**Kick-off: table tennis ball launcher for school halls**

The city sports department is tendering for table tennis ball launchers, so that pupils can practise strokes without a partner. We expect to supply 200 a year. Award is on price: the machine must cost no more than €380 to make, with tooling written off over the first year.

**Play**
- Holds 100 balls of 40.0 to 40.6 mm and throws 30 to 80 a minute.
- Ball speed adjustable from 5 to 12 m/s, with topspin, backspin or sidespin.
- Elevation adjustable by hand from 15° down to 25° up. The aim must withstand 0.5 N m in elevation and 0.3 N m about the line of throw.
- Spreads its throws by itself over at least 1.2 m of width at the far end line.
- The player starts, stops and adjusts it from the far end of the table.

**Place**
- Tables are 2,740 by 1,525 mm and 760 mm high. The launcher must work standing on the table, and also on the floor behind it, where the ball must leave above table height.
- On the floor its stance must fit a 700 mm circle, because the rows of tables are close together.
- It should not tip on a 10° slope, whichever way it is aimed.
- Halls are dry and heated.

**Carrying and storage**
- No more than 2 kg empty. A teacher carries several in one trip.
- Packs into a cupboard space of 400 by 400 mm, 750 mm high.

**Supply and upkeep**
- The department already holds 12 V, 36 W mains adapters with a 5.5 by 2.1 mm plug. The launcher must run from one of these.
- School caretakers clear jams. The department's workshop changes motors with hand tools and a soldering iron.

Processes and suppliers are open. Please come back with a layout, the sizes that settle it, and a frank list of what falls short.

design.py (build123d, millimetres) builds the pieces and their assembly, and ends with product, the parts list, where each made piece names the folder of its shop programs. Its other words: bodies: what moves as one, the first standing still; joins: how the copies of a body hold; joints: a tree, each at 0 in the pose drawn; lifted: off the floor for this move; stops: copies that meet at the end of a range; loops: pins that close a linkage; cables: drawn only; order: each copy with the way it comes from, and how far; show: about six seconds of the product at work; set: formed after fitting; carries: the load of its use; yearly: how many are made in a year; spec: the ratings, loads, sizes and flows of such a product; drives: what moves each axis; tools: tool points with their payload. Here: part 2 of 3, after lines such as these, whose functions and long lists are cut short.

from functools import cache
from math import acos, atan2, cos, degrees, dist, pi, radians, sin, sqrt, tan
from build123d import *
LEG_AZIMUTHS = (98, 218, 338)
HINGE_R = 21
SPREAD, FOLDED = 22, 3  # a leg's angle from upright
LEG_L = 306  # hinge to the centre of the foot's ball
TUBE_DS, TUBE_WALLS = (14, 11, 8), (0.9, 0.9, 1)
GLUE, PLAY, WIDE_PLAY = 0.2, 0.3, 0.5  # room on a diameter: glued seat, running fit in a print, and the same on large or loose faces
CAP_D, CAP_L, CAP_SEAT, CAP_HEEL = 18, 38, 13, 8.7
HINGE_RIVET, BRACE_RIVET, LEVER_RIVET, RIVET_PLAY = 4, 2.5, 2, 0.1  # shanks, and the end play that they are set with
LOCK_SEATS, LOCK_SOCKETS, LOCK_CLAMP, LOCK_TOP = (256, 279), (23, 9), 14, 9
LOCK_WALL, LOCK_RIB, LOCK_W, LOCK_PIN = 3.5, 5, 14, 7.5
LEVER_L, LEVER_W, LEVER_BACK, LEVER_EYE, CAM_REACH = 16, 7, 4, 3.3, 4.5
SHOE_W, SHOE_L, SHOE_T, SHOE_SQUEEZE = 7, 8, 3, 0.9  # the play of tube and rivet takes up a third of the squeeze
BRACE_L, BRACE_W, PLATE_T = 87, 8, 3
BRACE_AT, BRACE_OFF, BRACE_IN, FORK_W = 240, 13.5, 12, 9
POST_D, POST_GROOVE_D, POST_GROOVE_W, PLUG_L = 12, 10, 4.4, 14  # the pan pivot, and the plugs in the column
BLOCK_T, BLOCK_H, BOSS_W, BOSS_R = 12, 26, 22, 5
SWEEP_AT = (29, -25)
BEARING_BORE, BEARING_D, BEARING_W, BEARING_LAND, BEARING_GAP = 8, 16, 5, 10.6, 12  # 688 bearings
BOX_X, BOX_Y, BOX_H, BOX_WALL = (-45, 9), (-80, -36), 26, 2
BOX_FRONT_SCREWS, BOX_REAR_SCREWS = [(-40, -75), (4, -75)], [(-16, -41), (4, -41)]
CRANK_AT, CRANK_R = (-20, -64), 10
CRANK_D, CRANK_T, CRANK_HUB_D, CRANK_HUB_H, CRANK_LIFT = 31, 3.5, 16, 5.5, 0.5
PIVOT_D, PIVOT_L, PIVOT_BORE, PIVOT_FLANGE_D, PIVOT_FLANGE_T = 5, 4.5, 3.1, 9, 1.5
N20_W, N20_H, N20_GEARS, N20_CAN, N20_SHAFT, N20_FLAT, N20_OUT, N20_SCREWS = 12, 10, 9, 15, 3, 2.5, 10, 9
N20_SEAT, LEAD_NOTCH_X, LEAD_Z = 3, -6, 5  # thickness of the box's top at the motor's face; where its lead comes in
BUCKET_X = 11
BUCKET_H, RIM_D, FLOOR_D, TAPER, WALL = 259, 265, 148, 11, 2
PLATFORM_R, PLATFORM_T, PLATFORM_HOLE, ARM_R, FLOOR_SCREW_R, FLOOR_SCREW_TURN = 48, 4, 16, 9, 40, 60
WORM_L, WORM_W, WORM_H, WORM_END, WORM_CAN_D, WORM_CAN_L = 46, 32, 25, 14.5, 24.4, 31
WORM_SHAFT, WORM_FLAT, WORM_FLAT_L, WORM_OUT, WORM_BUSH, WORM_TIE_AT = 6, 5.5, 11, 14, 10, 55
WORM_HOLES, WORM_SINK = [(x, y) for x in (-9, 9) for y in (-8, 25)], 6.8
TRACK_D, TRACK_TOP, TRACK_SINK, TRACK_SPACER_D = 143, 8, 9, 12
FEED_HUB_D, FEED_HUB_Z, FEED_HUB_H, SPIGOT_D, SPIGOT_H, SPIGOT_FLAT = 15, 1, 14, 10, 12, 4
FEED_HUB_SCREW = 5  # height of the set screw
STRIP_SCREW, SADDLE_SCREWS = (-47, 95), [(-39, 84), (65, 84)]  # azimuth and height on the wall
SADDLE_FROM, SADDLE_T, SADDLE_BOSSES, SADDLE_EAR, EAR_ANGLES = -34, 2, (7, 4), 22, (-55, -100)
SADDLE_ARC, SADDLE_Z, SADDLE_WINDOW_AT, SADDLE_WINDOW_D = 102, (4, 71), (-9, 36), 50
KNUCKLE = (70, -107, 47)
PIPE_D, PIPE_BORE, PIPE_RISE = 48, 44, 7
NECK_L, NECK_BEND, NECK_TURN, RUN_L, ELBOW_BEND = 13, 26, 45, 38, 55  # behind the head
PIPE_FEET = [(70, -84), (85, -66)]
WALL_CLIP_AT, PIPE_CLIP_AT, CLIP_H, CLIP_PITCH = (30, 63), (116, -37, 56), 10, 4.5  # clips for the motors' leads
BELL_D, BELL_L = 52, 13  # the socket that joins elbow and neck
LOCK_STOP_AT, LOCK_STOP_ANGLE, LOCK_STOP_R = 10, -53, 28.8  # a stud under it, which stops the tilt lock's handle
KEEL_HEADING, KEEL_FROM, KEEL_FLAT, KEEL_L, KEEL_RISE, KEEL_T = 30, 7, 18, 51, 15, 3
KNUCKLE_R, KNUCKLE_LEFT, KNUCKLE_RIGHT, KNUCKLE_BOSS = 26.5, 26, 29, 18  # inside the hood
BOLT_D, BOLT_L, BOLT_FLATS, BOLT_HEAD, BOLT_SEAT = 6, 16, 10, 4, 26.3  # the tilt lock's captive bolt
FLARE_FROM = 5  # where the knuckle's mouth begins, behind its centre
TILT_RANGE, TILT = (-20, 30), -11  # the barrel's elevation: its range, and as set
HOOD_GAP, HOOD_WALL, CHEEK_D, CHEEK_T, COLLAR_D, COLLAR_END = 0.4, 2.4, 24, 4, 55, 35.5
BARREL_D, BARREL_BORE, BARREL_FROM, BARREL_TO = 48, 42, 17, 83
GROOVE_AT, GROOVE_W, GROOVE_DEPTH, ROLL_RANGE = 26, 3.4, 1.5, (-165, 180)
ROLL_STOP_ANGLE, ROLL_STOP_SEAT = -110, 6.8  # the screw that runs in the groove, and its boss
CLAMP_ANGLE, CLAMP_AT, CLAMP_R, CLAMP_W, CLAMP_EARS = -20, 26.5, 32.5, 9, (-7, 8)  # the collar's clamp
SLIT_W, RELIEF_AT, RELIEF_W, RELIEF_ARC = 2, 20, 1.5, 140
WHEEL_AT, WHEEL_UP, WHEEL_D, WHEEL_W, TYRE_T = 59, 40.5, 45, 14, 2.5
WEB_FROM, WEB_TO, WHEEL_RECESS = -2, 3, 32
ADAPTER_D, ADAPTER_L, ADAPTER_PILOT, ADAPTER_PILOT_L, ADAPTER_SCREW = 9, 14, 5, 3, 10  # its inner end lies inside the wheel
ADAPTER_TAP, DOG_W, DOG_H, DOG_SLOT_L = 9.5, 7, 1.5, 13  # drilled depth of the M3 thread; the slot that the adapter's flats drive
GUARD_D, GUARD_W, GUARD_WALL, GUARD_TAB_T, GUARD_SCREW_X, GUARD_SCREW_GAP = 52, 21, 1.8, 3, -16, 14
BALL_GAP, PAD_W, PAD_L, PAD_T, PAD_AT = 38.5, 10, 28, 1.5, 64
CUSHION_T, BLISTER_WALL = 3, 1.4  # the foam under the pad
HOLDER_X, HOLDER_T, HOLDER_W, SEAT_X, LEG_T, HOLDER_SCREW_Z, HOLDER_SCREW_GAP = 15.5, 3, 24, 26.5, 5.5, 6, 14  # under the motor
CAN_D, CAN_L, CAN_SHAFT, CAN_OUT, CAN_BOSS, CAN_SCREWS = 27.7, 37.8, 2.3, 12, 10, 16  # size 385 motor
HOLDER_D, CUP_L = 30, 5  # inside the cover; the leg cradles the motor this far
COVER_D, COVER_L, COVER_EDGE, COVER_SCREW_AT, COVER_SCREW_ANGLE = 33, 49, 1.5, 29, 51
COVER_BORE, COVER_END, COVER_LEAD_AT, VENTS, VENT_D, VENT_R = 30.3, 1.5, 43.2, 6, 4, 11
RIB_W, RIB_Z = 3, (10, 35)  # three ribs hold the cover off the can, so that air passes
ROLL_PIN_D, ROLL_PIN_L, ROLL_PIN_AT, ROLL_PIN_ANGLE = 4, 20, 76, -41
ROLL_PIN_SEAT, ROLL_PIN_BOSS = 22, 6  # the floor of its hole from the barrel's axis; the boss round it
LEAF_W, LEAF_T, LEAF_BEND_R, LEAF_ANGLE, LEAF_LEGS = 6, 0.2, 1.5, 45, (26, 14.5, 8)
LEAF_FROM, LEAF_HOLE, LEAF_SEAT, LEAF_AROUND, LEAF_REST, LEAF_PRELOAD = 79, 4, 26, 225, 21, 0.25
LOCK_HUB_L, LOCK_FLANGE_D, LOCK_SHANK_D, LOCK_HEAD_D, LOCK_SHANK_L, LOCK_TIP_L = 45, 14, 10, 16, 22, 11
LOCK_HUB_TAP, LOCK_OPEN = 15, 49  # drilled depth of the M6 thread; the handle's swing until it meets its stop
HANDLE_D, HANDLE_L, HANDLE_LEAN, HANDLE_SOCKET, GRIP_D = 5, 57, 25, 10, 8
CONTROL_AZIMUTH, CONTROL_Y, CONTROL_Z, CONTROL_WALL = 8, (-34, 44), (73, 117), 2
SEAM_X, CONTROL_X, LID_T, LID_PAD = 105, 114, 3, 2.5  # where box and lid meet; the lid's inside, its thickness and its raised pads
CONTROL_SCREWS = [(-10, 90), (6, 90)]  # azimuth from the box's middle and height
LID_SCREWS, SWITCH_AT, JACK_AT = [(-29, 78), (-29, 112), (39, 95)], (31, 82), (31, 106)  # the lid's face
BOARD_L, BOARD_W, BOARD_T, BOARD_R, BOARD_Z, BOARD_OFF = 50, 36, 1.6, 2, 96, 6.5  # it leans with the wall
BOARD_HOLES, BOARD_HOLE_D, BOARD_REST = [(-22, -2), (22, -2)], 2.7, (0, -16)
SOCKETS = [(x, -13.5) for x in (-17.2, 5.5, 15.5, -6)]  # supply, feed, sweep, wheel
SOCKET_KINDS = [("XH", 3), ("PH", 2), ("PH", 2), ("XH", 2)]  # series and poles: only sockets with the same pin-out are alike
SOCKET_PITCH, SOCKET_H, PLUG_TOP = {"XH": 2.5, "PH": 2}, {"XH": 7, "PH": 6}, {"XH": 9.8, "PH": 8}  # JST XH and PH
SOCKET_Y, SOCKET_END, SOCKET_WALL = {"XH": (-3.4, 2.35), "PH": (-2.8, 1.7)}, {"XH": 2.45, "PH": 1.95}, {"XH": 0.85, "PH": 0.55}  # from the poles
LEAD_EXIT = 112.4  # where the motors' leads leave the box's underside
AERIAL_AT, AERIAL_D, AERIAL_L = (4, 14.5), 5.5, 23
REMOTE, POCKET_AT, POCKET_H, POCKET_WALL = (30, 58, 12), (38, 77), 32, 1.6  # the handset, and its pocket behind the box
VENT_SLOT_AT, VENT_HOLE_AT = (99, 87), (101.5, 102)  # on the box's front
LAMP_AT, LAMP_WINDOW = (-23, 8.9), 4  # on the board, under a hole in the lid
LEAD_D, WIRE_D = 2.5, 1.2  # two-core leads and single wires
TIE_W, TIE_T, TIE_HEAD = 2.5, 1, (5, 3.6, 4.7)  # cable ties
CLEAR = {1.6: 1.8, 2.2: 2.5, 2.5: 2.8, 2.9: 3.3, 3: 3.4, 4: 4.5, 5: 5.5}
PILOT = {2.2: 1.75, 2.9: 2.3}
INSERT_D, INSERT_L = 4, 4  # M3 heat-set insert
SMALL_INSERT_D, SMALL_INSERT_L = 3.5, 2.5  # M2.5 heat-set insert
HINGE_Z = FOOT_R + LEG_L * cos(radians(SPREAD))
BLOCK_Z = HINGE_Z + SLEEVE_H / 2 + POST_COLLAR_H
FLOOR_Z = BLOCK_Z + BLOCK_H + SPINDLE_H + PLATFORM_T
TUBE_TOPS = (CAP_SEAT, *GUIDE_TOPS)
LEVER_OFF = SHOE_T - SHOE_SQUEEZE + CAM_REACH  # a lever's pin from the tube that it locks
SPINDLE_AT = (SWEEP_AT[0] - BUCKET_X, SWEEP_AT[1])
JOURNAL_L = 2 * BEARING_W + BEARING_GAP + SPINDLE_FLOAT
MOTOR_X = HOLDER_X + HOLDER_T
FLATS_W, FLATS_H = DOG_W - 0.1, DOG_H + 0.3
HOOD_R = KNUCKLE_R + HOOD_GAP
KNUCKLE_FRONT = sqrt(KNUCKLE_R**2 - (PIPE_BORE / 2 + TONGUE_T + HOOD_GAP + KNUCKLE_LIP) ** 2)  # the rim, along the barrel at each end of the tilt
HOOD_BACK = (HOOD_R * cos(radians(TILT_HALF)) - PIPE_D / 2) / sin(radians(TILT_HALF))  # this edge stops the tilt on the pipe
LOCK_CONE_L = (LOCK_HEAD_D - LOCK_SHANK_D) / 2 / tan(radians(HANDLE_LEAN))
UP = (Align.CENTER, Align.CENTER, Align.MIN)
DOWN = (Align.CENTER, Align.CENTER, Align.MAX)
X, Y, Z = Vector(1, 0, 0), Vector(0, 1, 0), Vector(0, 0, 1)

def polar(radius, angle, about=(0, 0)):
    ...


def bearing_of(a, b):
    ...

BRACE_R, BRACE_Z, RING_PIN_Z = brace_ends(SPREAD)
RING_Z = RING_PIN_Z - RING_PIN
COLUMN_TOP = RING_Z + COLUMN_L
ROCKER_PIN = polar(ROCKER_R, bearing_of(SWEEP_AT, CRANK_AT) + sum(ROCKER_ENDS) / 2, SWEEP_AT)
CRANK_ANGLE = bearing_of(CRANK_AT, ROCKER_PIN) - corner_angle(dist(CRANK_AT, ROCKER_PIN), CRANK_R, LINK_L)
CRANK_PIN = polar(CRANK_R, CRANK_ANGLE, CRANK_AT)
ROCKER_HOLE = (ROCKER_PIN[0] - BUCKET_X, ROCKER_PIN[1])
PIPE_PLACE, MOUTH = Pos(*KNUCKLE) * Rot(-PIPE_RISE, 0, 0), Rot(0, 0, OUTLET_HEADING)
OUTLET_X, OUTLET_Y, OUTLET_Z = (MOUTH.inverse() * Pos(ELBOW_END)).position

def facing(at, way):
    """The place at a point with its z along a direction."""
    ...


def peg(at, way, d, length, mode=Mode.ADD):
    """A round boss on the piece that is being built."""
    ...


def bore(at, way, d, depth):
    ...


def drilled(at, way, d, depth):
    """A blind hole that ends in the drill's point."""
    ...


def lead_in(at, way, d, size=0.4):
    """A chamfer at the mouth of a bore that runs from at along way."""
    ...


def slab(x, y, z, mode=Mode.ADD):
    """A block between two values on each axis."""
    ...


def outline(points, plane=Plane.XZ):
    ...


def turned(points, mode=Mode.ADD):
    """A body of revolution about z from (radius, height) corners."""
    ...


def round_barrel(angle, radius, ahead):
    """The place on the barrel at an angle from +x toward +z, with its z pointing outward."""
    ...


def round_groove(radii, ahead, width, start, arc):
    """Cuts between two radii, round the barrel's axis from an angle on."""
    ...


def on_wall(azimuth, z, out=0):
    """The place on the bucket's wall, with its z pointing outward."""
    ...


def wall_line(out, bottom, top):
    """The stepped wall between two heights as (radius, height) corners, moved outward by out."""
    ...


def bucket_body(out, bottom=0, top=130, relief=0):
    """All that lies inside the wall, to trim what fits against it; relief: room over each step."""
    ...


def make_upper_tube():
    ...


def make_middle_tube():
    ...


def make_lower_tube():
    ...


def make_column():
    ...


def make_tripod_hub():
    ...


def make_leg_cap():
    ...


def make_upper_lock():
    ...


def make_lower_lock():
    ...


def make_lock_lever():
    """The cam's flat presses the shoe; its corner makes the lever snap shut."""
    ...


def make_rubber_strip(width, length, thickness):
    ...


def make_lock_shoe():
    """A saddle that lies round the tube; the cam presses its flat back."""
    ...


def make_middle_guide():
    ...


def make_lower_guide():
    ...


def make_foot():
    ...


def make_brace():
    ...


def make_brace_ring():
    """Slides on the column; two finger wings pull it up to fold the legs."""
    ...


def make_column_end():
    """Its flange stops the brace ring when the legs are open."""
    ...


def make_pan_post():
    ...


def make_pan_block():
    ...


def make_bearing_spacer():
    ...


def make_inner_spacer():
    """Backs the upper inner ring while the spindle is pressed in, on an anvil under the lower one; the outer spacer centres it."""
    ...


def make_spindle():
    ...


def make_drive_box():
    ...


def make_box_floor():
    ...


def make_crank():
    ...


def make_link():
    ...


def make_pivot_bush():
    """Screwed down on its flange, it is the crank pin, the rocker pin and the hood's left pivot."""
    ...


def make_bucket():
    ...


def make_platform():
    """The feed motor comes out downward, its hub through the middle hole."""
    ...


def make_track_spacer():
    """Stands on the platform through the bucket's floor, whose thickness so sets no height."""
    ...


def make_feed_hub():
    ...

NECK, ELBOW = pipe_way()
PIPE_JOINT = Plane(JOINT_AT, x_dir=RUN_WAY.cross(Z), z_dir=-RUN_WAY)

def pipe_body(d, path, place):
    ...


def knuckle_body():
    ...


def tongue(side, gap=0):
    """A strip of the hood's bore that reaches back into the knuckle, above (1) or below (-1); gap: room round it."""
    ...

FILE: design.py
def knuckle_room():
    """The mouth, flared so that the way stays clear at every tilt, and the seats of the two pivots."""
    low, high = ((FLARE_FROM + BARREL_FROM) * tan(radians(end - PIPE_RISE)) for end in TILT_RANGE)
    with BuildPart() as room:
        with BuildSketch(Plane.XZ.offset(-FLARE_FROM)):
            Circle(PIPE_BORE / 2)
        with BuildSketch(Plane.XZ.offset(BARREL_FROM)), Locations((0, (low + high) / 2)):
            SlotCenterToCenter(high - low, PIPE_BORE + 0.4, rotation=90)
        loft(ruled=True)
        for side, end in zip((-1, 1), TILT_RANGE):
            with Locations(Rot(PIPE_RISE - end, 0, 0)):
                add(tongue(side, HOOD_GAP))
                peg((0, -KNUCKLE_FRONT, 0), -Y, 2 * KNUCKLE_R, KNUCKLE_R)  # cuts the rim back to a blunt lip
        peg((0, 0, 0), -X, INSERT_D, KNUCKLE_R)
        peg((0, 0, 0), X, BOLT_D + PLAY, KNUCKLE_RIGHT)
        with BuildSketch(Plane.YZ), PolarLocations(0, 2, angular_range=60):  # a twelve-point pocket for the bolt's head times the lock's handle
            RegularPolygon((BOLT_FLATS + GLUE) / 2, 6, major_radius=False)
        extrude(amount=BOLT_SEAT)
    return PIPE_PLACE * room.part


WALL_CLIP, PIPE_CLIP = on_wall(*WALL_CLIP_AT), Plane(PIPE_CLIP_AT, x_dir=-Y, z_dir=Z)


def lead_clip(place, *offsets):
    """A post with a channel along its x for each lead, which is pushed in past a narrower mouth."""
    with Locations(place):
        Box(5, CLIP_PITCH * len(offsets) + 1, CLIP_H + 2, align=UP)
        with Locations(*[(0, y, CLIP_H) for y in offsets]):
            Cylinder(LEAD_D / 2, 5, rotation=(0, 90, 0), mode=Mode.SUBTRACT)
            Box(5, 0.8 * LEAD_D, 3, align=UP, mode=Mode.SUBTRACT)


def make_outlet():
    with BuildPart() as outlet:
        saddle = outline([*wall_line(-1, *SADDLE_Z), *reversed(wall_line(SADDLE_T, *SADDLE_Z))])
        revolve(saddle.rotate(Axis.Z, SADDLE_FROM), Axis.Z, SADDLE_ARC)
        window = on_wall(*SADDLE_WINDOW_AT, -10)
        bore(window.origin, window.z_dir, SADDLE_WINDOW_D, 15)
        for hole, high, angle in zip(SADDLE_SCREWS, SADDLE_BOSSES, EAR_ANGLES):  # an ear and a boss for each screw
            place = on_wall(*hole, -4)
            with BuildSketch(place), Locations(polar(SADDLE_EAR / 2, angle)):
                SlotCenterToCenter(SADDLE_EAR, 10, rotation=angle)
            extrude(amount=4 + SADDLE_T)
            peg(place.origin, place.z_dir, 8, high + 4)
        add(pipe_body(PIPE_D, *ELBOW))
        lead_clip(WALL_CLIP, -CLIP_PITCH / 2, CLIP_PITCH / 2)
        lead_clip(PIPE_CLIP, 0)
        joint, ahead = PIPE_JOINT.origin, PIPE_JOINT.z_dir
        peg(joint - ahead * 3, ahead, BELL_D, BELL_L + 3)
        peg(joint + ahead * LOCK_STOP_AT, PIPE_JOINT.from_local_coords(polar(1, LOCK_STOP_ANGLE)) - joint, 5, LOCK_STOP_R)
        keel = Plane(PIPE_FEET[1], x_dir=polar(1, KEEL_HEADING), z_dir=polar(1, KEEL_HEADING - 90))
        extrude(outline([(KEEL_FROM, 0), (KEEL_FLAT, 0), (KEEL_L, KEEL_RISE), (KEEL_L, OUTLET_Z), (KEEL_FROM, OUTLET_Z)], keel), KEEL_T / 2, both=True)
        add(bucket_body(0, -1, relief=0.3), mode=Mode.SUBTRACT)
        add(pipe_body(PIPE_BORE, *ELBOW), mode=Mode.SUBTRACT)
        bore(joint, ahead, PIPE_D + WIDE_PLAY, RUN_L)
        lead_in(joint + ahead * BELL_L, -ahead, PIPE_D + WIDE_PLAY, 0.6)
        for place in (on_wall(*hole, -1) for hole in SADDLE_SCREWS):
            bore(place.origin, place.z_dir, CLEAR[2.9], 10)
    return outlet.part


def make_knuckle():
    """The ball that the head tilts on; its neck stands on the platform and is glued into the outlet."""
    with BuildPart() as knuckle:
        add(pipe_body(PIPE_D, *NECK))
        add(knuckle_body())
        for at in PIPE_FEET:
            peg((*at, 0), Z, 10, KNUCKLE[2] - 10)
        add(pipe_body(PIPE_BORE, *NECK), mode=Mode.SUBTRACT)
        add(knuckle_room(), mode=Mode.SUBTRACT)
        for at in PIPE_FEET:
            bore((*at, 0), Z, PILOT[2.9], 11.5)
    return knuckle.part


def make_hood():
    """Pivots on the knuckle and holds the barrel in its slit collar."""
    outside, stop = HOOD_R + HOOD_WALL, round_barrel(ROLL_STOP_ANGLE, BARREL_D / 2, GROOVE_AT)
    clamp, (under, over) = round_barrel(CLAMP_ANGLE, CLAMP_R, CLAMP_AT), CLAMP_EARS
    skirt = Rot(sum(TILT_RANGE) / 2 - PIPE_RISE, 0, 0)  # square to the pipe in the middle of the range
    with BuildPart() as hood:
        with Locations(skirt):
            Sphere(outside, rotation=(90, 0, 0))
            slab((-outside, outside), (0, outside), (-outside, outside), Mode.SUBTRACT)
            peg((0, HOOD_BACK, 0), -Y, 2 * outside, HOOD_BACK)
        peg((0, 0, 0), -Y, COLLAR_D, COLLAR_END)
        chamfer(hood.edges().group_by(Axis.Y)[0], 1)
        peg((KNUCKLE_RIGHT + CHEEK_T, 0, 0), -X, CHEEK_D, 12)
        peg((WIDE_PLAY / 2 - KNUCKLE_LEFT - PIVOT_L, 0, 0), X, PIVOT_FLANGE_D + 5, 7)
        peg(stop.origin, stop.z_dir, 9, ROLL_STOP_SEAT)
        with BuildSketch(Plane(clamp.origin + clamp.y_dir * under, x_dir=clamp.z_dir, z_dir=clamp.y_dir)):
            Circle(CLAMP_W / 2)
            Rectangle(CLAMP_R - BARREL_D / 2, CLAMP_W, align=(Align.MAX, Align.CENTER))
        extrude(amount=over - under)
        with Locations(skirt):
            Sphere(HOOD_R, rotation=(90, 0, 0), mode=Mode.SUBTRACT)
            bore((0, 0, 0), Y, 2 * HOOD_R, outside)
            slab((0, KNUCKLE_RIGHT), (HOOD_BACK, outside), (-outside, outside), Mode.SUBTRACT)
        bore((0, 0, 0), -X, PIVOT_FLANGE_D + 0.6, KNUCKLE_LEFT + PIVOT_FLANGE_T + WIDE_PLAY / 2)
        bore((0, 0, 0), X, KNUCKLE_BOSS + 0.6, KNUCKLE_RIGHT)
        slab((0, KNUCKLE_RIGHT), (0, outside), (-KNUCKLE_BOSS / 2 - 0.3, KNUCKLE_BOSS / 2 + 0.3), Mode.SUBTRACT)
        for side in (-1, 1):
            add(tongue(side))
        bore((0, 0, 0), -Y, PIPE_BORE, COLLAR_END)
        bore((0, -BARREL_FROM, 0), -Y, BARREL_D + PLAY, COLLAR_END)
        chamfer(hood.edges().group_by(Axis.Y)[0].sort_by(SortBy.LENGTH)[0], 0.6)
        bore((0, 0, 0), X, BOLT_D + PLAY, 2 * outside)
        bore((0, 0, 0), -X, PIVOT_D + PLAY, 2 * outside)
        bore(stop.origin - stop.z_dir, stop.z_dir, CLEAR[3], ROLL_STOP_SEAT)
        bore(stop.origin + stop.z_dir * ROLL_STOP_SEAT, -stop.z_dir, INSERT_D, INSERT_L)
        with Locations(round_barrel(CLAMP_ANGLE, PIPE_BORE / 2, RELIEF_AT)):
            Box(COLLAR_END, SLIT_W, CLAMP_R, align=(Align.MAX, Align.CENTER, Align.MIN), mode=Mode.SUBTRACT)
        round_groove((PIPE_BORE / 2, CLAMP_R), RELIEF_AT + RELIEF_W / 2, RELIEF_W, CLAMP_ANGLE - RELIEF_ARC / 2, RELIEF_ARC)  # frees the clamp's two jaws
        bore(clamp.origin + clamp.y_dir * under, clamp.y_dir, CLEAR[3], over - under)
        bore(clamp.origin + clamp.y_dir * under, clamp.y_dir, INSERT_D, INSERT_L)
    return hood.part


def lock_hub_profile():
    flange, shank, head = LOCK_FLANGE_D / 2, LOCK_SHANK_D / 2, LOCK_HEAD_D / 2
    return [(0, 0), (flange, 0), (flange, 2), (shank, 2 + flange - shank), (shank, LOCK_SHANK_L), (head, LOCK_SHANK_L + LOCK_CONE_L), (head, LOCK_HUB_L - LOCK_TIP_L), (2, LOCK_HUB_L), (0, LOCK_HUB_L)]


HANDLE_SEAT = Plane((-(LOCK_HEAD_D + LOCK_SHANK_D) / 4, 0, LOCK_SHANK_L + LOCK_CONE_L / 2), z_dir=(-cos(radians(HANDLE_LEAN)), 0, -sin(radians(HANDLE_LEAN))))
HANDLE_SCREW_Z = HANDLE_SEAT.origin.Z - HANDLE_SEAT.origin.X * tan(radians(HANDLE_LEAN))


def make_lock_hub():
    with BuildPart() as hub:
        turned(lock_hub_profile())
        drilled((0, 0, 0), Z, BOLT_D, LOCK_HUB_TAP)
        drilled(HANDLE_SEAT.origin + HANDLE_SEAT.z_dir, -HANDLE_SEAT.z_dir, HANDLE_D + 0.1, HANDLE_SOCKET + 1)
        bore((0, 0, HANDLE_SCREW_Z), Y, 3, LOCK_HEAD_D)  # M3, for the set screw on the handle
    return hub.part


def make_lock_handle():
    with BuildPart() as handle:
        peg((0, 0, -HANDLE_SOCKET), Z, HANDLE_D, HANDLE_SOCKET + HANDLE_L)
    return handle.part


def make_handle_grip():
    with BuildPart() as grip:
        Sphere(GRIP_D / 2)
        Cylinder(HANDLE_D / 2 + 0.9, GRIP_D / 2 + 1, align=DOWN)
        bore((0, 0, 0), -Z, HANDLE_D + GLUE, GRIP_D)
    return grip.part


PAD_FLOOR = WHEEL_UP - WHEEL_D / 2 - BALL_GAP - PAD_T - CUSHION_T
GUARD_SCREWS = [(GUARD_SCREW_X, -WHEEL_AT + side * GUARD_SCREW_GAP / 2) for side in (-1, 1)]
HOLDER_SCREWS = [-WHEEL_AT + side * HOLDER_SCREW_GAP / 2 for side in (-1, 1)]
GUARD_TAB = ((GUARD_SCREW_X - 4, 0), (-WHEEL_AT - GUARD_SCREW_GAP / 2 - 4, -WHEEL_AT + GUARD_SCREW_GAP / 2 + 4))


def make_barrel():
    r = BARREL_D / 2
    pin, leaf = round_barrel(ROLL_PIN_ANGLE, ROLL_PIN_SEAT, ROLL_PIN_AT), round_barrel(LEAF_AROUND, LEAF_SEAT, LEAF_FROM - LEAF_HOLE)
    with BuildPart() as barrel:
        peg((0, -BARREL_FROM, 0), -Y, BARREL_D, BARREL_TO - BARREL_FROM)
        chamfer(barrel.edges().filter_by(GeomType.CIRCLE), 0.6)
        slab((-GUARD_W / 2, GUARD_W / 2), (-WHEEL_AT - 21.5, -WHEEL_AT + 21.5), (0, r + 0.2))  # the guard's seat
        slab(*GUARD_TAB, (0, r + 0.2))
        slab((0, SEAT_X), (-WHEEL_AT - HOLDER_W / 2, -WHEEL_AT + HOLDER_W / 2), (0, 2 * HOLDER_SCREW_Z))  # the motor holder's seat
        with BuildSketch(Plane((0, -PAD_AT, PAD_FLOOR - BLISTER_WALL))):
            RectangleRounded(PAD_W + 2, PAD_L + 1, 1)
        extrude(amount=CUSHION_T + BLISTER_WALL, taper=-20)
        with Locations(pin):
            Cone(ROLL_PIN_D / 2 + 4, ROLL_PIN_D / 2 + 1.2, ROLL_PIN_BOSS, align=UP)
        with Locations(leaf):
            Box(2 * LEAF_HOLE + 1, LEAF_W + 2, 4, align=DOWN)
            with Locations((LEAF_REST - LEAF_HOLE, 0, LEAF_PRELOAD)):
                Box(3, LEAF_W, 4, align=DOWN)  # the spring presses on this rest
            with Locations((LEAF_LEGS[0] + 4, 0, 0)):
                Box(20, LEAF_W + 1, 8, align=DOWN, mode=Mode.SUBTRACT)  # window for the ball spring
        bore((0, 0, 0), -Y, BARREL_BORE, BARREL_TO)
        with Locations(facing((0, -BARREL_FROM, 0), -Y)):
            Cone(PIPE_BORE / 2, BARREL_BORE / 2 - 0.25, 5, align=UP, mode=Mode.SUBTRACT)
        chamfer(barrel.edges().group_by(Axis.Y)[0].sort_by(SortBy.LENGTH)[0], 0.6)
        bore((-WHEEL_W / 2 - 1.5, -WHEEL_AT, WHEEL_UP), X, WHEEL_D + 3, WHEEL_W + 3)
        slab((-PAD_W / 2 - 0.1, PAD_W / 2 + 0.1), (-PAD_AT - PAD_L / 2 - 0.1, -PAD_AT + PAD_L / 2 + 0.1), (PAD_FLOOR, 0), Mode.SUBTRACT)
        tip = degrees(1.5 / (r - GROOVE_DEPTH + 0.7))  # the groove's ends stop the roll on the stop screw
        round_groove((r - GROOVE_DEPTH, r + 1), GROOVE_AT, GROOVE_W, ROLL_STOP_ANGLE - ROLL_RANGE[1] - tip, ROLL_RANGE[1] - ROLL_RANGE[0] + 2 * tip)
        for at in GUARD_SCREWS:
            bore((*at, r + 0.2), -Z, PILOT[2.2], 7.5)
        for y in HOLDER_SCREWS:
            bore((SEAT_X, y, HOLDER_SCREW_Z), -X, INSERT_D, INSERT_L + 0.6)
        bore(pin.origin, pin.z_dir, ROLL_PIN_D + GLUE, ROLL_PIN_BOSS)
        bore(leaf.origin, -leaf.z_dir, PILOT[2.2], 6)
    return barrel.part


def make_wheel_guard():
    seat = BARREL_D / 2 + 0.2
    with BuildPart() as guard:
        peg((-GUARD_W / 2, -WHEEL_AT, WHEEL_UP), X, GUARD_D, GUARD_W)
        chamfer(guard.edges().group_by(Axis.X)[0], 0.8)
        bore((GUARD_WALL - GUARD_W / 2, -WHEEL_AT, WHEEL_UP), X, GUARD_D - 2 * GUARD_WALL, GUARD_W)
        slab((GUARD_TAB[0][0], 1 - GUARD_W / 2), GUARD_TAB[1], (seat, seat + GUARD_TAB_T))
        extrude(outline([(GUARD_TAB[0][0], seat + 1), (1 - GUARD_W / 2, seat + 1), (1 - GUARD_W / 2, seat + 13)], Plane.XZ.offset(WHEEL_AT)), 2, both=True)  # a gusset between the screws
        split(bisect_by=Plane.XY.offset(seat))
        for at in GUARD_SCREWS:
            bore((*at, seat), Z, CLEAR[2.2], GUARD_TAB_T)
    return guard.part


def make_motor_holder():
    """A plate for the motor's face on a leg whose slots set the gap between wheel and pad."""
    knee, foot, rim = 2 * HOLDER_SCREW_Z + 2, SEAT_X + LEG_T, MOTOR_X + CUP_L
    with BuildPart() as holder:
        peg((HOLDER_X, -WHEEL_AT, WHEEL_UP), X, HOLDER_D, HOLDER_T)
        for angle in (0, 60, 120, 180):  # air inlets
            y, z = polar(HOLDER_D / 2, angle, (-WHEEL_AT, WHEEL_UP))
            bore((HOLDER_X, y, z), X, 5, HOLDER_T)
        leg = [(HOLDER_X, WHEEL_UP), (HOLDER_X, knee + 7), (SEAT_X - 4, knee), (SEAT_X, knee), (SEAT_X, 0), (foot, 0), (foot, knee + 3), (rim, WHEEL_UP - COVER_D / 2 - 0.5), (rim, WHEEL_UP)]
        extrude(outline(leg, Plane.XZ.offset(WHEEL_AT)), HOLDER_W / 2, both=True)
        bore((MOTOR_X, -WHEEL_AT, WHEEL_UP), X, CAN_D + PLAY, CUP_L)
        lead_in((MOTOR_X, -WHEEL_AT, WHEEL_UP), -X, CAN_BOSS + WIDE_PLAY)
        bore((HOLDER_X, -WHEEL_AT, WHEEL_UP), X, CAN_BOSS + WIDE_PLAY, HOLDER_T)
        for side in (-1, 1):
            bore((HOLDER_X, -WHEEL_AT + side * CAN_SCREWS / 2, WHEEL_UP), X, CLEAR[2.5], HOLDER_T)
        with BuildSketch(Plane.YZ.offset(SEAT_X)):
            with Locations(*[(y, HOLDER_SCREW_Z) for y in HOLDER_SCREWS]):
                SlotCenterToCenter(2, CLEAR[3], rotation=90)
        extrude(amount=LEG_T, mode=Mode.SUBTRACT)
    return holder.part


COVER_SCREW = Plane((*polar(COVER_D / 2, 180 - COVER_SCREW_ANGLE), COVER_SCREW_AT), z_dir=(*polar(1, 180 - COVER_SCREW_ANGLE), 0))
COVER_VENTS = [polar(VENT_R, 360 / VENTS * (k + 0.5)) for k in range(VENTS)]


def make_motor_cover():
    with BuildPart() as cover:
        Cylinder(COVER_D / 2, COVER_L, align=UP)
        fillet(cover.edges().group_by(Axis.Z)[-1], COVER_EDGE)
        bore((0, 0, 0), Z, COVER_BORE, COVER_L - COVER_END)
        lead_in((0, 0, 0), Z, COVER_BORE, 0.3)
        can, rim = (CAN_D + PLAY) / 2, COVER_BORE / 2 + 0.5
        for k in range(3):
            rib = outline([(rim, RIB_Z[0] - 1), (can, RIB_Z[0] + 2), (can, RIB_Z[1]), (rim, RIB_Z[1])]).rotate(Axis.Z, 180 - COVER_SCREW_ANGLE + 120 * k)
            extrude(rib, RIB_W if k == 0 else RIB_W / 2, both=True)  # the wide one takes the insert
        slab((-HOLDER_W / 2 - 0.2, HOLDER_W / 2 + 0.2), (0, -COVER_D), (0, HOLDER_T + CUP_L), Mode.SUBTRACT)  # it slides on until this notch stops on the holder's leg
        with Locations(*COVER_VENTS):
            Hole(VENT_D / 2)
        bore(COVER_SCREW.origin, -COVER_SCREW.z_dir, SMALL_INSERT_D, 5)  # for the insert whose set screw bears on the can
        bore((0, 0, COVER_LEAD_AT), X, LEAD_D + 1, COVER_D)
    return cover.part


def adapter_profile():
    pilot, body = ADAPTER_PILOT / 2 - 0.01, ADAPTER_D / 2
    return [(0, -ADAPTER_PILOT_L), (pilot - 0.3, -ADAPTER_PILOT_L), (pilot, 0.3 - ADAPTER_PILOT_L), (pilot, 0), (body, 0), (body, ADAPTER_L - 0.3), (body - 0.3, ADAPTER_L), (0, ADAPTER_L)]


def make_wheel_adapter():
    with BuildPart() as adapter:
        turned(adapter_profile())
        for side in (-1, 1):
            slab((side * FLATS_W / 2, side * ADAPTER_D), (-ADAPTER_D, ADAPTER_D), (0, FLATS_H), Mode.SUBTRACT)
        Hole(CAN_SHAFT / 2)
        bore((0, 0, -ADAPTER_PILOT_L), Z, 3, ADAPTER_TAP)
        bore((0, 0, ADAPTER_SCREW), Y, 3, ADAPTER_D)  # M3, for the set screw
    return adapter.part


def make_wheel():
    r, half, recess = WHEEL_D / 2 - TYRE_T, WHEEL_W / 2, WHEEL_RECESS / 2
    with BuildPart() as wheel:
        turned([(ADAPTER_PILOT / 2, WEB_FROM), (recess, WEB_FROM), (recess, -half), (r - 0.5, -half), (r, 0.5 - half), (r, half), (recess, half), (recess, WEB_TO), (ADAPTER_PILOT / 2, WEB_TO)])
        with BuildSketch(Plane.XY.offset(WEB_TO)):
            SlotOverall(DOG_SLOT_L, DOG_W, rotation=90)
        extrude(amount=-DOG_H, mode=Mode.SUBTRACT)
    return wheel.part


def make_tyre():
    with BuildPart() as tyre:
        Cylinder(WHEEL_D / 2, WHEEL_W)
        Hole(WHEEL_D / 2 - TYRE_T)
    return tyre.part


def make_friction_pad():
    return make_rubber_strip(PAD_W, PAD_L, PAD_T)


def make_pad_cushion():
    """It gives under the ball, and so keeps the nip's force on the motor's shaft to about 15 N."""
    return make_rubber_strip(PAD_W, PAD_L, CUSHION_T)


def make_ball_spring():
    """A leaf whose knee stands in the bore and holds each ball back until the next one pushes."""
    root = (LEAF_LEGS[0], LEAF_T / 2)
    knee = polar(LEAF_LEGS[1], -LEAF_ANGLE, root)
    with BuildPart() as leaf:
        with BuildLine(Plane.XZ) as line:
            FilletPolyline((0, LEAF_T / 2), root, knee, polar(LEAF_LEGS[2], LEAF_ANGLE, knee), radius=LEAF_BEND_R + LEAF_T / 2)
        with BuildSketch(Plane.YZ):
            Rectangle(LEAF_W, LEAF_T, align=(Align.CENTER, Align.MIN))
        sweep(path=line.wire())
        bore((LEAF_HOLE, 0, 0), Z, CLEAR[2.2], LEAF_T)
    return leaf.part


# ======== Control box ========


def control_outline(inset, x):
    with BuildSketch(Plane.YZ.offset(x)) as sketch:
        with Locations((sum(CONTROL_Y) / 2, sum(CONTROL_Z) / 2)):
            RectangleRounded(CONTROL_Y[1] - CONTROL_Y[0] - 2 * inset, CONTROL_Z[1] - CONTROL_Z[0] - 2 * inset, 4 - inset)
    return sketch.sketch


BOARD_PLACE, POCKET = on_wall(0, BOARD_Z, BOARD_OFF), on_wall(*POCKET_AT, CONTROL_WALL)
LEAD_NOTCHES, LEAD_GRIP = [x for x, _ in SOCKETS[1:]], LEAD_D - 0.2
LID_X = CONTROL_X + LID_T


def make_control_box():
    back, (wide, long, thick), floor = FLOOR_D / 2, REMOTE, (CONTROL_Z[0], CONTROL_Z[0] + CONTROL_WALL)
    with BuildPart() as room:
        extrude(control_outline(CONTROL_WALL, back), CONTROL_X - back)
        add(bucket_body(CONTROL_WALL), mode=Mode.SUBTRACT)
    with BuildPart() as box:
        extrude(control_outline(0, back), SEAM_X - back)
        with Locations(POCKET), Locations((wide / 2 + WIDE_PLAY + POCKET_WALL, -POCKET_WALL, thick + WIDE_PLAY + POCKET_WALL)):
            Box(wide + 15, POCKET_H, 2 * thick, align=(Align.MAX, Align.MIN, Align.MAX))
        add(room.part, mode=Mode.SUBTRACT)
        with Locations(POCKET):
            Box(wide + 2 * WIDE_PLAY, long, thick + WIDE_PLAY, align=(Align.CENTER, Align.MIN, Align.MIN), mode=Mode.SUBTRACT)
        for at in LID_SCREWS:
            peg((back, *at), X, 6.4, SEAM_X - back)
            bore((SEAM_X, *at), -X, PILOT[2.2], 8)
        for at in BOARD_HOLES:
            peg(BOARD_PLACE.from_local_coords(at), -BOARD_PLACE.z_dir, 2 * SMALL_INSERT_D, 2 * BOARD_OFF)
            bore(BOARD_PLACE.from_local_coords(at), -BOARD_PLACE.z_dir, SMALL_INSERT_D, 5.2)  # for an insert, and the screw's tip beyond it
        peg(BOARD_PLACE.from_local_coords(BOARD_REST), -BOARD_PLACE.z_dir, 3, BOARD_OFF)  # backs the sockets
        for place in (on_wall(*hole) for hole in CONTROL_SCREWS):
            peg(place.origin, place.z_dir, 8, CONTROL_WALL + 1)
        for y in LEAD_NOTCHES:  # a tongue pinches each motor's lead in its slot in the lid
            slab((SEAM_X - 1, LEAD_EXIT - LEAD_GRIP / 2), (y - LEAD_D / 2, y + LEAD_D / 2), floor)
        add(bucket_body(0, relief=0.3), mode=Mode.SUBTRACT)
        for place in (on_wall(*hole, -1) for hole in CONTROL_SCREWS):
            bore(place.origin, place.z_dir, CLEAR[2.9], 6)
        with BuildSketch(Plane.XZ.offset(-CONTROL_Y[0])):
            with Locations(VENT_SLOT_AT):
                SlotOverall(13, 2.5, rotation=90 - TAPER)
            with Locations(VENT_HOLE_AT):
                Circle(2)
        extrude(amount=-CONTROL_WALL, mode=Mode.SUBTRACT)
    return box.part


def make_control_lid():
    with BuildPart() as lid:
        extrude(control_outline(0, SEAM_X), LID_X - SEAM_X)
        fillet(lid.faces().sort_by(Axis.X)[-1].edges(), 0.8)
        with BuildSketch(Plane.YZ.offset(LID_X - 1)):
            with Locations(*LID_SCREWS[:2]):
                RectangleRounded(9, 9, 3.5)
            with Locations(SWITCH_AT):
                RectangleRounded(12, 16, 2)
        extrude(amount=LID_PAD + 1)
        chamfer(lid.edges().group_by(Axis.X)[-1], 0.6)
        extrude(control_outline(CONTROL_WALL, SEAM_X), CONTROL_X - SEAM_X, mode=Mode.SUBTRACT)
        with Locations((CONTROL_X, *SWITCH_AT)):
            Box(2 * LID_PAD, 8 + PLAY, 13 + PLAY, mode=Mode.SUBTRACT)  # keeps the switch from turning
        for at in LID_SCREWS:
            peg((SEAM_X, *at), X, 7.4, CONTROL_X - SEAM_X)
            bore((SEAM_X + LID_T, *at), X, 4.8, LID_X + LID_PAD - SEAM_X)
        for at, d in [(SWITCH_AT, 6.2), (JACK_AT, 8.2), *((at, CLEAR[2.2]) for at in LID_SCREWS)]:
            bore((SEAM_X, *at), X, d, LID_X + LID_PAD - SEAM_X)
        bore(BOARD_PLACE.from_local_coords(LAMP_AT), BOARD_PLACE.z_dir, LAMP_WINDOW, LID_X - FLOOR_D / 2)
        for y in LEAD_NOTCHES:
            slab((SEAM_X, LEAD_EXIT + LEAD_GRIP / 2), (y - (LEAD_D + PLAY) / 2, y + (LEAD_D + PLAY) / 2), (CONTROL_Z[0], CONTROL_Z[0] + CONTROL_WALL), Mode.SUBTRACT)
    return lid.part


def make_board():
    with BuildPart() as board:
        with BuildSketch():
            RectangleRounded(BOARD_L, BOARD_W, BOARD_R)
            with Locations(*BOARD_HOLES):
                Circle(BOARD_HOLE_D / 2, mode=Mode.SUBTRACT)
        extrude(amount=BOARD_T)
    return board.part


# ======== Bought pieces ========

PAN_HEADS = {1.6: (3.2, 1.3), 2.2: (4.2, 1.8), 2.5: (5, 2.1), 2.9: (5.5, 2.4), 3: (5.6, 2.4), 4: (8, 3.1)}


@cache
def pan_screw(d, length):
    """ISO 7045, or a tapping screw in sizes 2.2 and 2.9."""
    head, high = PAN_HEADS[d]
    point = 0.8 * d if d in PILOT else 0.12 * d
    with BuildPart() as screw:
        turned([(0, -length), (0.1 * d if d in PILOT else 0.38 * d, -length), (d / 2, point - length), (d / 2, 0), (head / 2, 0), (head / 2, high), (0, high)])
        fillet(screw.edges().group_by(Axis.Z)[-1], 0.55 * high)
        with Locations((0, 0, high)), PolarLocations(0, 2, angular_range=180):
            Box(0.5 * head, 0.2 * d, 0.55 * high, align=DOWN, mode=Mode.SUBTRACT)
    return screw.part


def hex_socket(z, across, depth):
    with BuildSketch(Plane.XY.offset(z)) as socket:
        RegularPolygon(across / 2, 6, major_radius=False)
    extrude(socket.sketch, -depth, mode=Mode.SUBTRACT)


@cache
def countersunk_screw(d, length):
    """ISO 10642."""
    with BuildPart() as screw:
        turned([(0, -length), (0.4 * d, -length), (d / 2, 0.1 * d - length), (d / 2, -0.62 * d), (1.12 * d, 0), (0, 0)])
        hex_socket(0, (d + 1) / 2, 0.43 * d)
    return screw.part


@cache
def button_screw(d, length):
    """ISO 7380."""
    with BuildPart() as screw:
        turned([(0, -length), (0.38 * d, -length), (d / 2, 0.12 * d - length), (d / 2, 0), (0.95 * d, 0), (0.95 * d, 0.1 * d), (0.78 * d, 0.34 * d), (0.45 * d, 0.55 * d), (0, 0.55 * d)])
        hex_socket(0.55 * d, (d + 1) / 2, 0.32 * d)
    return screw.part


@cache
def set_screw(d, length):
    with BuildPart() as screw:
        Cylinder(d / 2, length, align=DOWN)
        chamfer(screw.edges().group_by(Axis.Z)[0], 0.12 * d)
        hex_socket(0, d / 2, 0.4 * d)
    return screw.part


def make_tilt_bolt():
    with BuildPart() as bolt:
        with BuildSketch():
            RegularPolygon(BOLT_FLATS / 2, 6, major_radius=False)
        extrude(amount=BOLT_HEAD)
        Cylinder(BOLT_D / 2, BOLT_L, align=DOWN)
        chamfer(bolt.edges().group_by(Axis.Z)[0], 0.6)
    return bolt.part


def make_roll_pin():
    with BuildPart() as pin:
        Cylinder(ROLL_PIN_D / 2, ROLL_PIN_L, align=UP)
        chamfer(pin.edges().filter_by(GeomType.CIRCLE), 0.4)
    return pin.part

@cache
def cable_tie(wide, high):
    """Drawn tight round a bundle along z, its tail cut off."""
    with BuildPart() as tie:
        with BuildSketch():
            Ellipse(wide / 2 + TIE_T, high / 2 + TIE_T)
        extrude(amount=TIE_W / 2, both=True)
        with Locations((-(LEAD_D + TIE_T) / 2, -high / 2 - 0.1)):
            Box(*TIE_HEAD, align=(Align.CENTER, Align.MAX, Align.CENTER))
        with BuildSketch():
            Ellipse(wide / 2, high / 2)
        extrude(amount=TIE_W, both=True, mode=Mode.SUBTRACT)
    return tie.part


def panel_nut(d, across, high):
    with BuildPart() as nut:
        with BuildSketch():
            RegularPolygon(across / 2, 6, major_radius=False)
            Circle(d / 2, mode=Mode.SUBTRACT)
        extrude(amount=high)
    return nut.part


@cache
def ring_of(inside, outside, high, align=UP):
    """A washer, an insert or a bearing's ring."""
    with BuildPart() as ring:
        Cylinder(outside / 2, high, align=align)
        Hole(inside / 2)
    return ring.part


@cache
def rivet(d, grip):
    """Semi-tubular, as set: only the thin wall of its bored tip is rolled over, so the shank doesn't swell or draw the fork shut."""
    end, curl = -grip - RIVET_PLAY, 0.18 * d
    with BuildPart() as set_rivet:
        with BuildSketch(Plane.XZ):
            with BuildLine():
                TangentArc((0, 0.3 * d), (0.875 * d, 0.08 * d), tangent=(1, 0))
                Polyline((0.875 * d, 0.08 * d), (0.875 * d, 0), (d / 2, 0), (d / 2, end), (0.75 * d, end))
                ThreePointArc((0.75 * d, end), (0.55 * d, end - curl), (0.35 * d, end))
                Polyline((0.35 * d, end), (0.35 * d, end + 0.1 * d), (0, end + 0.3 * d), (0, 0.3 * d))
            make_face()
        revolve(axis=Axis.Z)
    return set_rivet.part


def thumb_screw(d, length, head, disc, high):
    """DIN 464."""
    with BuildPart() as screw:
        peg((0, 0, high), -Z, head, disc)
        chamfer(screw.edges().filter_by(GeomType.CIRCLE), 0.12 * disc)
        with Locations((0, 0, high - disc / 2)), PolarLocations(head / 2, 2 * head):
            Box(0.6, 0.6, disc, rotation=(0, 0, 45), mode=Mode.SUBTRACT)
        Cylinder(d, high, align=UP)
        Cylinder(d / 2, length, align=DOWN)
        chamfer(screw.edges().group_by(Axis.Z)[0], 0.1 * d)
    return screw.part


def make_sweep_motor():
    end = -N20_GEARS - N20_CAN
    with BuildPart() as motor:
        Box(N20_W, N20_H, 1.5, align=DOWN)
        slab((-N20_W / 2, N20_W / 2), (-N20_H / 2, N20_H / 2), (-N20_GEARS, 1 - N20_GEARS))
        for side in (-1, 1):  # posts between the plates
            peg((side * (N20_W / 2 - 1.1), side * (1.1 - N20_H / 2), -0.5), -Z, 2, N20_GEARS - 1)
        peg((-1.8, -1.8, 0.8 - N20_GEARS), Z, 5.8, 3.2)  # a middle gear
        Cylinder(2, 0.8, align=UP)
        Cylinder(N20_SHAFT / 2 + 0.03, 4, mode=Mode.SUBTRACT)
        with GridLocations(N20_SCREWS, 0, 2, 1):
            Cylinder(0.8, 4, mode=Mode.SUBTRACT)
        with BuildSketch(Plane.XY.offset(-N20_GEARS)):
            Circle(N20_W / 2)
            Rectangle(N20_W + 1, N20_H, mode=Mode.INTERSECT)
        extrude(amount=-N20_CAN)
        peg((0, 0, end), -Z, 5, 1)
        with Locations((-4, 0, end), (4, 0, end)):
            Box(0.4, 1.8, 3, align=DOWN)  # tags
    return motor.part


def make_sweep_shaft():
    with BuildPart() as shaft:
        peg((0, 0, -4.5), Z, N20_SHAFT, N20_OUT + 4.5)
        slab((-N20_SHAFT, N20_SHAFT), (N20_FLAT - N20_SHAFT / 2, N20_SHAFT), (1, N20_OUT), Mode.SUBTRACT)
        with BuildSketch(Plane.XY.offset(-4.5)):
            Circle(3.3)
            with PolarLocations(3.5, 22):
                Rectangle(0.9, 0.5)  # teeth of the last gear
        extrude(amount=2.8)
    return shaft.part


WORM_BACK = WORM_L - WORM_END + WORM_CAN_L


def make_feed_motor():
    with BuildPart() as motor:
        slab((-WORM_W / 2, WORM_W / 2), (-WORM_END, WORM_L - WORM_END), (-WORM_H, 0))
        fillet(motor.edges().filter_by(Axis.Z), 3)
        peg((0, WORM_BACK, -WORM_H / 2), -Y, WORM_CAN_D, WORM_CAN_L)
        fillet(motor.faces().sort_by(Axis.Y)[-1].edges(), 1.5)
        peg((0, WORM_BACK, -WORM_H / 2), Y, 10, 2.4)
        with Locations((-8, WORM_BACK + 4, -WORM_H / 2), (8, WORM_BACK + 4, -WORM_H / 2)):
            Box(0.5, 8, 2.8)  # tags
        Cylinder(WORM_BUSH / 2, 0.8, align=UP)
        Hole(WORM_SHAFT / 2 + 0.05)
        for at in WORM_HOLES:
            bore((*at, 0), -Z, 3, 5)
    return motor.part


def make_feed_shaft():
    with BuildPart() as shaft:
        peg((0, 0, -WORM_H), Z, WORM_SHAFT, WORM_H + WORM_OUT)
        chamfer(shaft.edges().filter_by(GeomType.CIRCLE), 0.4)
        slab((-WORM_SHAFT, WORM_SHAFT), (-WORM_SHAFT, WORM_SHAFT / 2 - WORM_FLAT), (WORM_OUT - WORM_FLAT_L, WORM_OUT), Mode.SUBTRACT)
    return shaft.part


def make_wheel_motor():
    with BuildPart() as motor:
        Cylinder(CAN_D / 2, CAN_L - 5.5, align=DOWN)
        fillet(motor.edges().group_by(Axis.Z)[-1], 0.9)
        peg((0, 0, -CAN_L), Z, CAN_D - 1, 5.5)  # end cap
        peg((0, 0, -CAN_L - 2.5), Z, CAN_BOSS, CAN_L + 4.5)  # the two bushes
        Cylinder(CAN_SHAFT / 2 + 0.02, 6, mode=Mode.SUBTRACT)
        with Locations((0, -9, -CAN_L), (0, 9, -CAN_L)):
            Box(2.8, 0.4, 5, align=DOWN)  # tags
        with GridLocations(CAN_SCREWS, 0, 2, 1):
            Cylinder(1.25, 7, mode=Mode.SUBTRACT)
    return motor.part


def make_wheel_shaft():
    with BuildPart() as shaft:
        peg((0, 0, -2.9), Z, CAN_SHAFT, CAN_OUT + 2.9)
        chamfer(shaft.edges().group_by(Axis.Z)[-1], 0.2)
    return shaft.part


def make_switch():
    with BuildPart() as switch:
        slab((-6.5, 6.5), (-4, 4), (-13, -3))
        peg((0, 0, -3), Z, 6, 8)
        with Locations((0, 0, 5)):
            Cone(1.35, 1.65, 8.4, align=UP)
        with Locations((0, 0, 13.2)):
            Sphere(1.6)
        with Locations((0, 0, -13)), GridLocations(4.5, 0, 3, 1):
            Box(1, 0.8, 5, align=DOWN)
    return switch.part


def make_jack():
    with BuildPart() as jack:
        turned([(0, -13), (3.25, -13), (3.25, -8), (4, -8), (4, 0), (5, 0), (5, 2), (2.85, 2), (2.85, -7), (1, -7), (1, 1), (0, 1)])
    return jack.part


def socket_sizes(series, poles):
    """Half the length, back, front and wall of a JST top-entry socket whose poles lie on x."""
    return (poles - 1) * SOCKET_PITCH[series] / 2 + SOCKET_END[series], *SOCKET_Y[series], SOCKET_WALL[series]


def make_socket(series, poles):
    (half, back, front, wall), top = socket_sizes(series, poles), SOCKET_H[series]
    with BuildPart() as socket:
        slab((-half, half), (back, front), (0, top))
        slab((wall - half, half - wall), (back + wall, front - wall), (2, top), Mode.SUBTRACT)
        slab((-0.8, 0.8), (0, front), (3, top), Mode.SUBTRACT)  # keyway
    return socket.part


def make_plug(series, poles):
    (half, back, front, wall), top = socket_sizes(series, poles), PLUG_TOP[series]
    with BuildPart() as plug:
        slab((wall - half - 0.03, half - wall + 0.03), (back + wall, front - wall), (2, top))
        slab((0.05 - half, half - 0.05), (back + wall, front - wall), (top - 0.8, top))  # flange
        slab((-0.7, 0.7), (0, front - 0.15), (3.5, top))  # key
    return plug.part


def make_aerial():
    """A coil in its shrink sleeve, which lies on the board along -x, from a pin at the origin."""
    with BuildPart() as aerial:
        peg((0.5, 0, AERIAL_D / 2), -X, AERIAL_D, AERIAL_L)
        chamfer(aerial.edges().filter_by(GeomType.CIRCLE), 0.3)
        peg((0, 0, 0), Z, 1.5, 1)  # its end, in a bead of solder
    return aerial.part


def suppressor(span):
    """An axial ceramic capacitor whose leads, along x, end on two tags this far apart."""
    with BuildPart() as capacitor:
        Cylinder(1.15, 3.8, rotation=(0, 90, 0))
        fillet(capacitor.edges().filter_by(GeomType.CIRCLE), 0.6)
        Cylinder(0.3, span, rotation=(0, 90, 0))
    return capacitor.part


def make_remote():
    wide, long, thick = REMOTE
    with BuildPart() as remote:
        with BuildSketch(), Locations((0, long / 2)):
            RectangleRounded(wide, long, 6)
        extrude(amount=thick - 0.8)
        fillet(remote.edges().filter_by(Plane.XY), 2)
        with Locations((0, long / 2, 0.5)), GridLocations(12, 11, 2, 4):
            Cylinder(3.8, thick - 0.5, align=UP)  # keys
    return remote.part


# ======== Places ========

LEGS = [Rot(0, 0, a) * Pos(HINGE_R, 0, HINGE_Z) * Rot(0, -SPREAD, 0) for a in LEG_AZIMUTHS]
LOCKS = [[leg * Pos(0, 0, -seat) for leg in LEGS] for seat in LOCK_SEATS]
LEVERS = [lock * Pos(0, -d / 2 - LEVER_OFF, -LOCK_PIN) for locks, d in zip(LOCKS, TUBE_DS[1:]) for lock in locks]
SHOES = [lever * Pos(0, CAM_REACH + SHOE_T, 0) * Rot(90, 0, 0) for lever in LEVERS]
RING_PINS = [Rot(0, 0, a) * Pos(BRACE_IN, 0, RING_PIN_Z) for a in LEG_AZIMUTHS]
LEG_PINS = [leg * Pos(-BRACE_OFF, 0, -BRACE_AT) for leg in LEGS]
BRACES = [pin * Rot(0, -bearing_of((BRACE_IN, RING_PIN_Z), (BRACE_R, BRACE_Z)), 0) * Pos(0, PLATE_T / 2, 0) * Rot(90, 0, 0) for pin in RING_PINS]
PAN = Pos(0, 0, BLOCK_Z)
PAN_LOCK = PAN * facing((POST_GROOVE_D / 2 + 25, 0, BLOCK_T / 2), X)
SPINDLE = PAN * Pos(*SWEEP_AT, BLOCK_H)
BEARINGS = [SPINDLE * Pos(0, 0, -drop) for drop in (2 * BEARING_W + BEARING_GAP, BEARING_W)]
BOX = PAN * Pos(0, 0, BLOCK_T)
SWEEP_MOTOR = BOX * Pos(*CRANK_AT, BOX_H - N20_SEAT)
CRANK = BOX * Pos(*CRANK_AT, BOX_H + CRANK_LIFT) * Rot(0, 0, CRANK_ANGLE)
LINK_Z = BLOCK_Z + BLOCK_T + BOX_H + CRANK_LIFT + CRANK_HUB_H + CRANK_T + PIVOT_FLANGE_T
BUCKET = Pos(BUCKET_X, 0, FLOOR_Z)
FEED_MOTOR = BUCKET * Pos(0, 0, -PLATFORM_T)
TRACK = BUCKET * Pos(0, 0, TRACK_TOP)
FEED_HUB = BUCKET * Pos(0, 0, FEED_HUB_Z)
CONTROL = BUCKET * Rot(0, 0, CONTROL_AZIMUTH)
BOARD = CONTROL * BOARD_PLACE.location
PLUGS = [BOARD * Pos(*at, BOARD_T) for at in SOCKETS]
SWITCH = CONTROL * Plane((LID_X + LID_PAD, *SWITCH_AT), x_dir=Z, z_dir=X).location
PIPE = BUCKET * PIPE_PLACE
LEFT_PIVOT = PIPE * facing((-KNUCKLE_LEFT, 0, 0), -X)
LOCK_HUB = BUCKET * Pos(*KNUCKLE) * Plane((KNUCKLE_RIGHT + CHEEK_T, 0, 0), x_dir=Z, z_dir=X).location
HANDLE = LOCK_HUB * HANDLE_SEAT.location
HEAD = BUCKET * Pos(*KNUCKLE) * Rot(-TILT, 0, 0)
ROLL_LOCK = HEAD * round_barrel(CLAMP_ANGLE, CLAMP_R, CLAMP_AT).location * Rot(-90, 0, 0)
ROLL_STOP = HEAD * round_barrel(ROLL_STOP_ANGLE, BARREL_D / 2 + ROLL_STOP_SEAT, GROOVE_AT).location
ROLL_PIN = HEAD * round_barrel(ROLL_PIN_ANGLE, ROLL_PIN_SEAT, ROLL_PIN_AT).location
LEAF = HEAD * round_barrel(LEAF_AROUND, LEAF_SEAT, LEAF_FROM).location
AXLE = HEAD * Plane((0, -WHEEL_AT, WHEEL_UP), x_dir=Y, z_dir=X).location  # z runs from the wheel's middle toward the motor
WHEEL_MOTOR, ADAPTER = AXLE * Pos(0, 0, MOTOR_X), AXLE * Pos(0, 0, WEB_TO - DOG_H)
COVER = AXLE * Pos(0, 0, HOLDER_X)
FLIP = Rot(180, 0, 0)
PIVOTS = [CRANK * Pos(CRANK_R, 0, CRANK_HUB_H + CRANK_T), FEED_MOTOR * Pos(*ROCKER_HOLE) * FLIP, LEFT_PIVOT]
LEAD_STOPS = [BOX * Plane((LEAD_NOTCH_X, BOX_Y[1] - 4.5, LEAD_Z), x_dir=X, z_dir=Y).location, COVER * Plane((COVER_BORE / 2 - 3.2, 0, COVER_LEAD_AT), x_dir=-Z, z_dir=X).location]

if __name__ == "__main__":
    cap, upper_tube, middle_tube, lower_tube = make_leg_cap(), make_upper_tube(), make_middle_tube(), make_lower_tube()
    upper_lock, lower_lock, lever, shoe = make_upper_lock(), make_lower_lock(), make_lock_lever(), make_lock_shoe()
    middle_guide, lower_guide, foot, brace = make_middle_guide(), make_lower_guide(), make_foot(), make_brace()
    bush, track_spacer, socket, plug = make_pivot_bush(), make_track_spacer(), make_socket(*SOCKET_KINDS[1]), make_plug(*SOCKET_KINDS[1])
    insert, washer, wide_washer = ring_of(3, INSERT_D, INSERT_L, DOWN), ring_of(3.2, 7, 0.5), ring_of(4.3, 12, 1)
    small_insert = ring_of(2.5, SMALL_INSERT_D, SMALL_INSERT_L, DOWN)
    assembly = Compound(children=[
        Pos(0, 0, HINGE_Z) * Rot(0, 0, LEG_AZIMUTHS[0]) * make_tripod_hub(),  # Tripod hub-1
        Pos(0, 0, COLUMN_TOP) * make_column(),  # Column-1
        Pos(0, 0, RING_Z) * make_column_end(),  # Column end-1
        Pos(0, 0, RING_Z) * Rot(0, 0, LEG_AZIMUTHS[0]) * make_brace_ring(),  # Brace ring-1
        PAN * make_pan_post(),  # Pan post-1
        *[leg * cap for leg in LEGS],  # Leg cap
        *[leg * Pos(0, 0, -TUBE_TOPS[0]) * upper_tube for leg in LEGS],  # Upper tube
        *[leg * Pos(0, 0, -TUBE_TOPS[1]) * middle_tube for leg in LEGS],  # Middle tube
        *[leg * Pos(0, 0, -TUBE_TOPS[2]) * lower_tube for leg in LEGS],  # Lower tube
        *[leg * Pos(0, 0, -TUBE_TOPS[1]) * middle_guide for leg in LEGS],  # Middle guide
        *[leg * Pos(0, 0, -TUBE_TOPS[2]) * lower_guide for leg in LEGS],  # Lower guide
        *[place * upper_lock for place in LOCKS[0]],  # Upper lock
        *[place * lower_lock for place in LOCKS[1]],  # Lower lock
        *[place * lever for place in LEVERS],  # Lock lever
        *[place * shoe for place in SHOES],  # Lock shoe
        *[leg * Pos(0, 0, -LEG_L) * foot for leg in LEGS],  # Foot
        *[place * brace for place in BRACES],  # Brace
        *[leg * facing((0, CAP_D / 2, 0), Y) * rivet(HINGE_RIVET, CAP_D) for leg in LEGS],  # Hinge rivet
        *[pin * facing((0, FORK_W / 2, 0), Y) * rivet(BRACE_RIVET, FORK_W) for pin in RING_PINS + LEG_PINS],  # Brace rivet
        *[place * facing((LOCK_W / 2, 0, 0), X) * rivet(LEVER_RIVET, LOCK_W) for place in LEVERS],  # Lever rivet
        PAN * make_pan_block(),  # Pan block-1
        PAN_LOCK * thumb_screw(4, 25, 16, 3.5, 9.5),  # Pan lock-1
        *[place * ring_of(BEARING_LAND + 0.04, BEARING_D, BEARING_W) for place in BEARINGS],  # Bearing outer ring
        *[place * ring_of(BEARING_BORE, BEARING_LAND, BEARING_W) for place in BEARINGS],  # Bearing inner ring
        BEARINGS[1] * make_bearing_spacer(),  # Bearing spacer-1
        BEARINGS[1] * make_inner_spacer(),  # Inner spacer-1
        SPINDLE * make_spindle(),  # Spindle-1
        SPINDLE * Pos(0, 0, -JOURNAL_L) * FLIP * ring_of(4.3, 9, 0.8),  # Spindle washer-1
        SPINDLE * Pos(0, 0, -JOURNAL_L - 0.8) * FLIP * pan_screw(4, 8),  # Spindle screw-1
        BOX * make_drive_box(),  # Drive box-1
        BOX * make_box_floor(),  # Box floor-1
        *[BOX * Pos(*at) * FLIP * pan_screw(2.9, 9.5) for at in BOX_FRONT_SCREWS],  # Short tapping screw
        *[PAN * Pos(*at) * FLIP * pan_screw(2.9, 22) for at in BOX_REAR_SCREWS],  # Box screw
        SWEEP_MOTOR * make_sweep_motor(),  # Sweep motor-1
        SWEEP_MOTOR * Rot(0, 0, CRANK_ANGLE) * make_sweep_shaft(),  # Sweep shaft-1
        *[SWEEP_MOTOR * Pos(side * N20_SCREWS / 2, 0, N20_SEAT / 2) * pan_screw(1.6, 3) for side in (-1, 1)],  # Sweep motor screw
        CRANK * make_crank(),  # Crank-1
        CRANK * facing((0, N20_FLAT - N20_SHAFT / 2 + 5, CRANK_HUB_H / 2), Y) * set_screw(3, 5),  # Crank set screw-1
        Pos(*CRANK_PIN, LINK_Z) * Rot(0, 0, bearing_of(CRANK_PIN, ROCKER_PIN)) * make_link(),  # Link-1
        *[place * bush for place in PIVOTS],  # Pivot bush
        *[place * Pos(0, 0, PIVOT_L) * washer for place in PIVOTS],  # Washer M3
        *[place * Pos(0, 0, PIVOT_L + 0.5) * button_screw(3, 8) for place in PIVOTS],  # Pivot screw
        BUCKET * make_platform(),  # Platform-1
        BUCKET * Pos(*SPINDLE_AT) * ring_of(5.3, 15, 1),  # Platform washer-1
        BUCKET * Pos(*SPINDLE_AT, 1) * button_screw(5, 12),  # Platform screw-1
        FEED_MOTOR * make_feed_motor(),  # Feed motor-1
        FEED_MOTOR * make_feed_shaft(),  # Feed shaft-1
        *[BUCKET * Pos(*at, -0.04) * countersunk_screw(3, 8) for at in WORM_HOLES],  # Feed motor screw
        FEED_HUB * make_feed_hub(),  # Feed hub-1
        FEED_HUB * facing((0, WORM_SHAFT / 2 - WORM_FLAT - 5, FEED_HUB_SCREW), -Y) * set_screw(4, 5),  # Hub set screw-1
        BUCKET * make_bucket(),  # Bucket-1
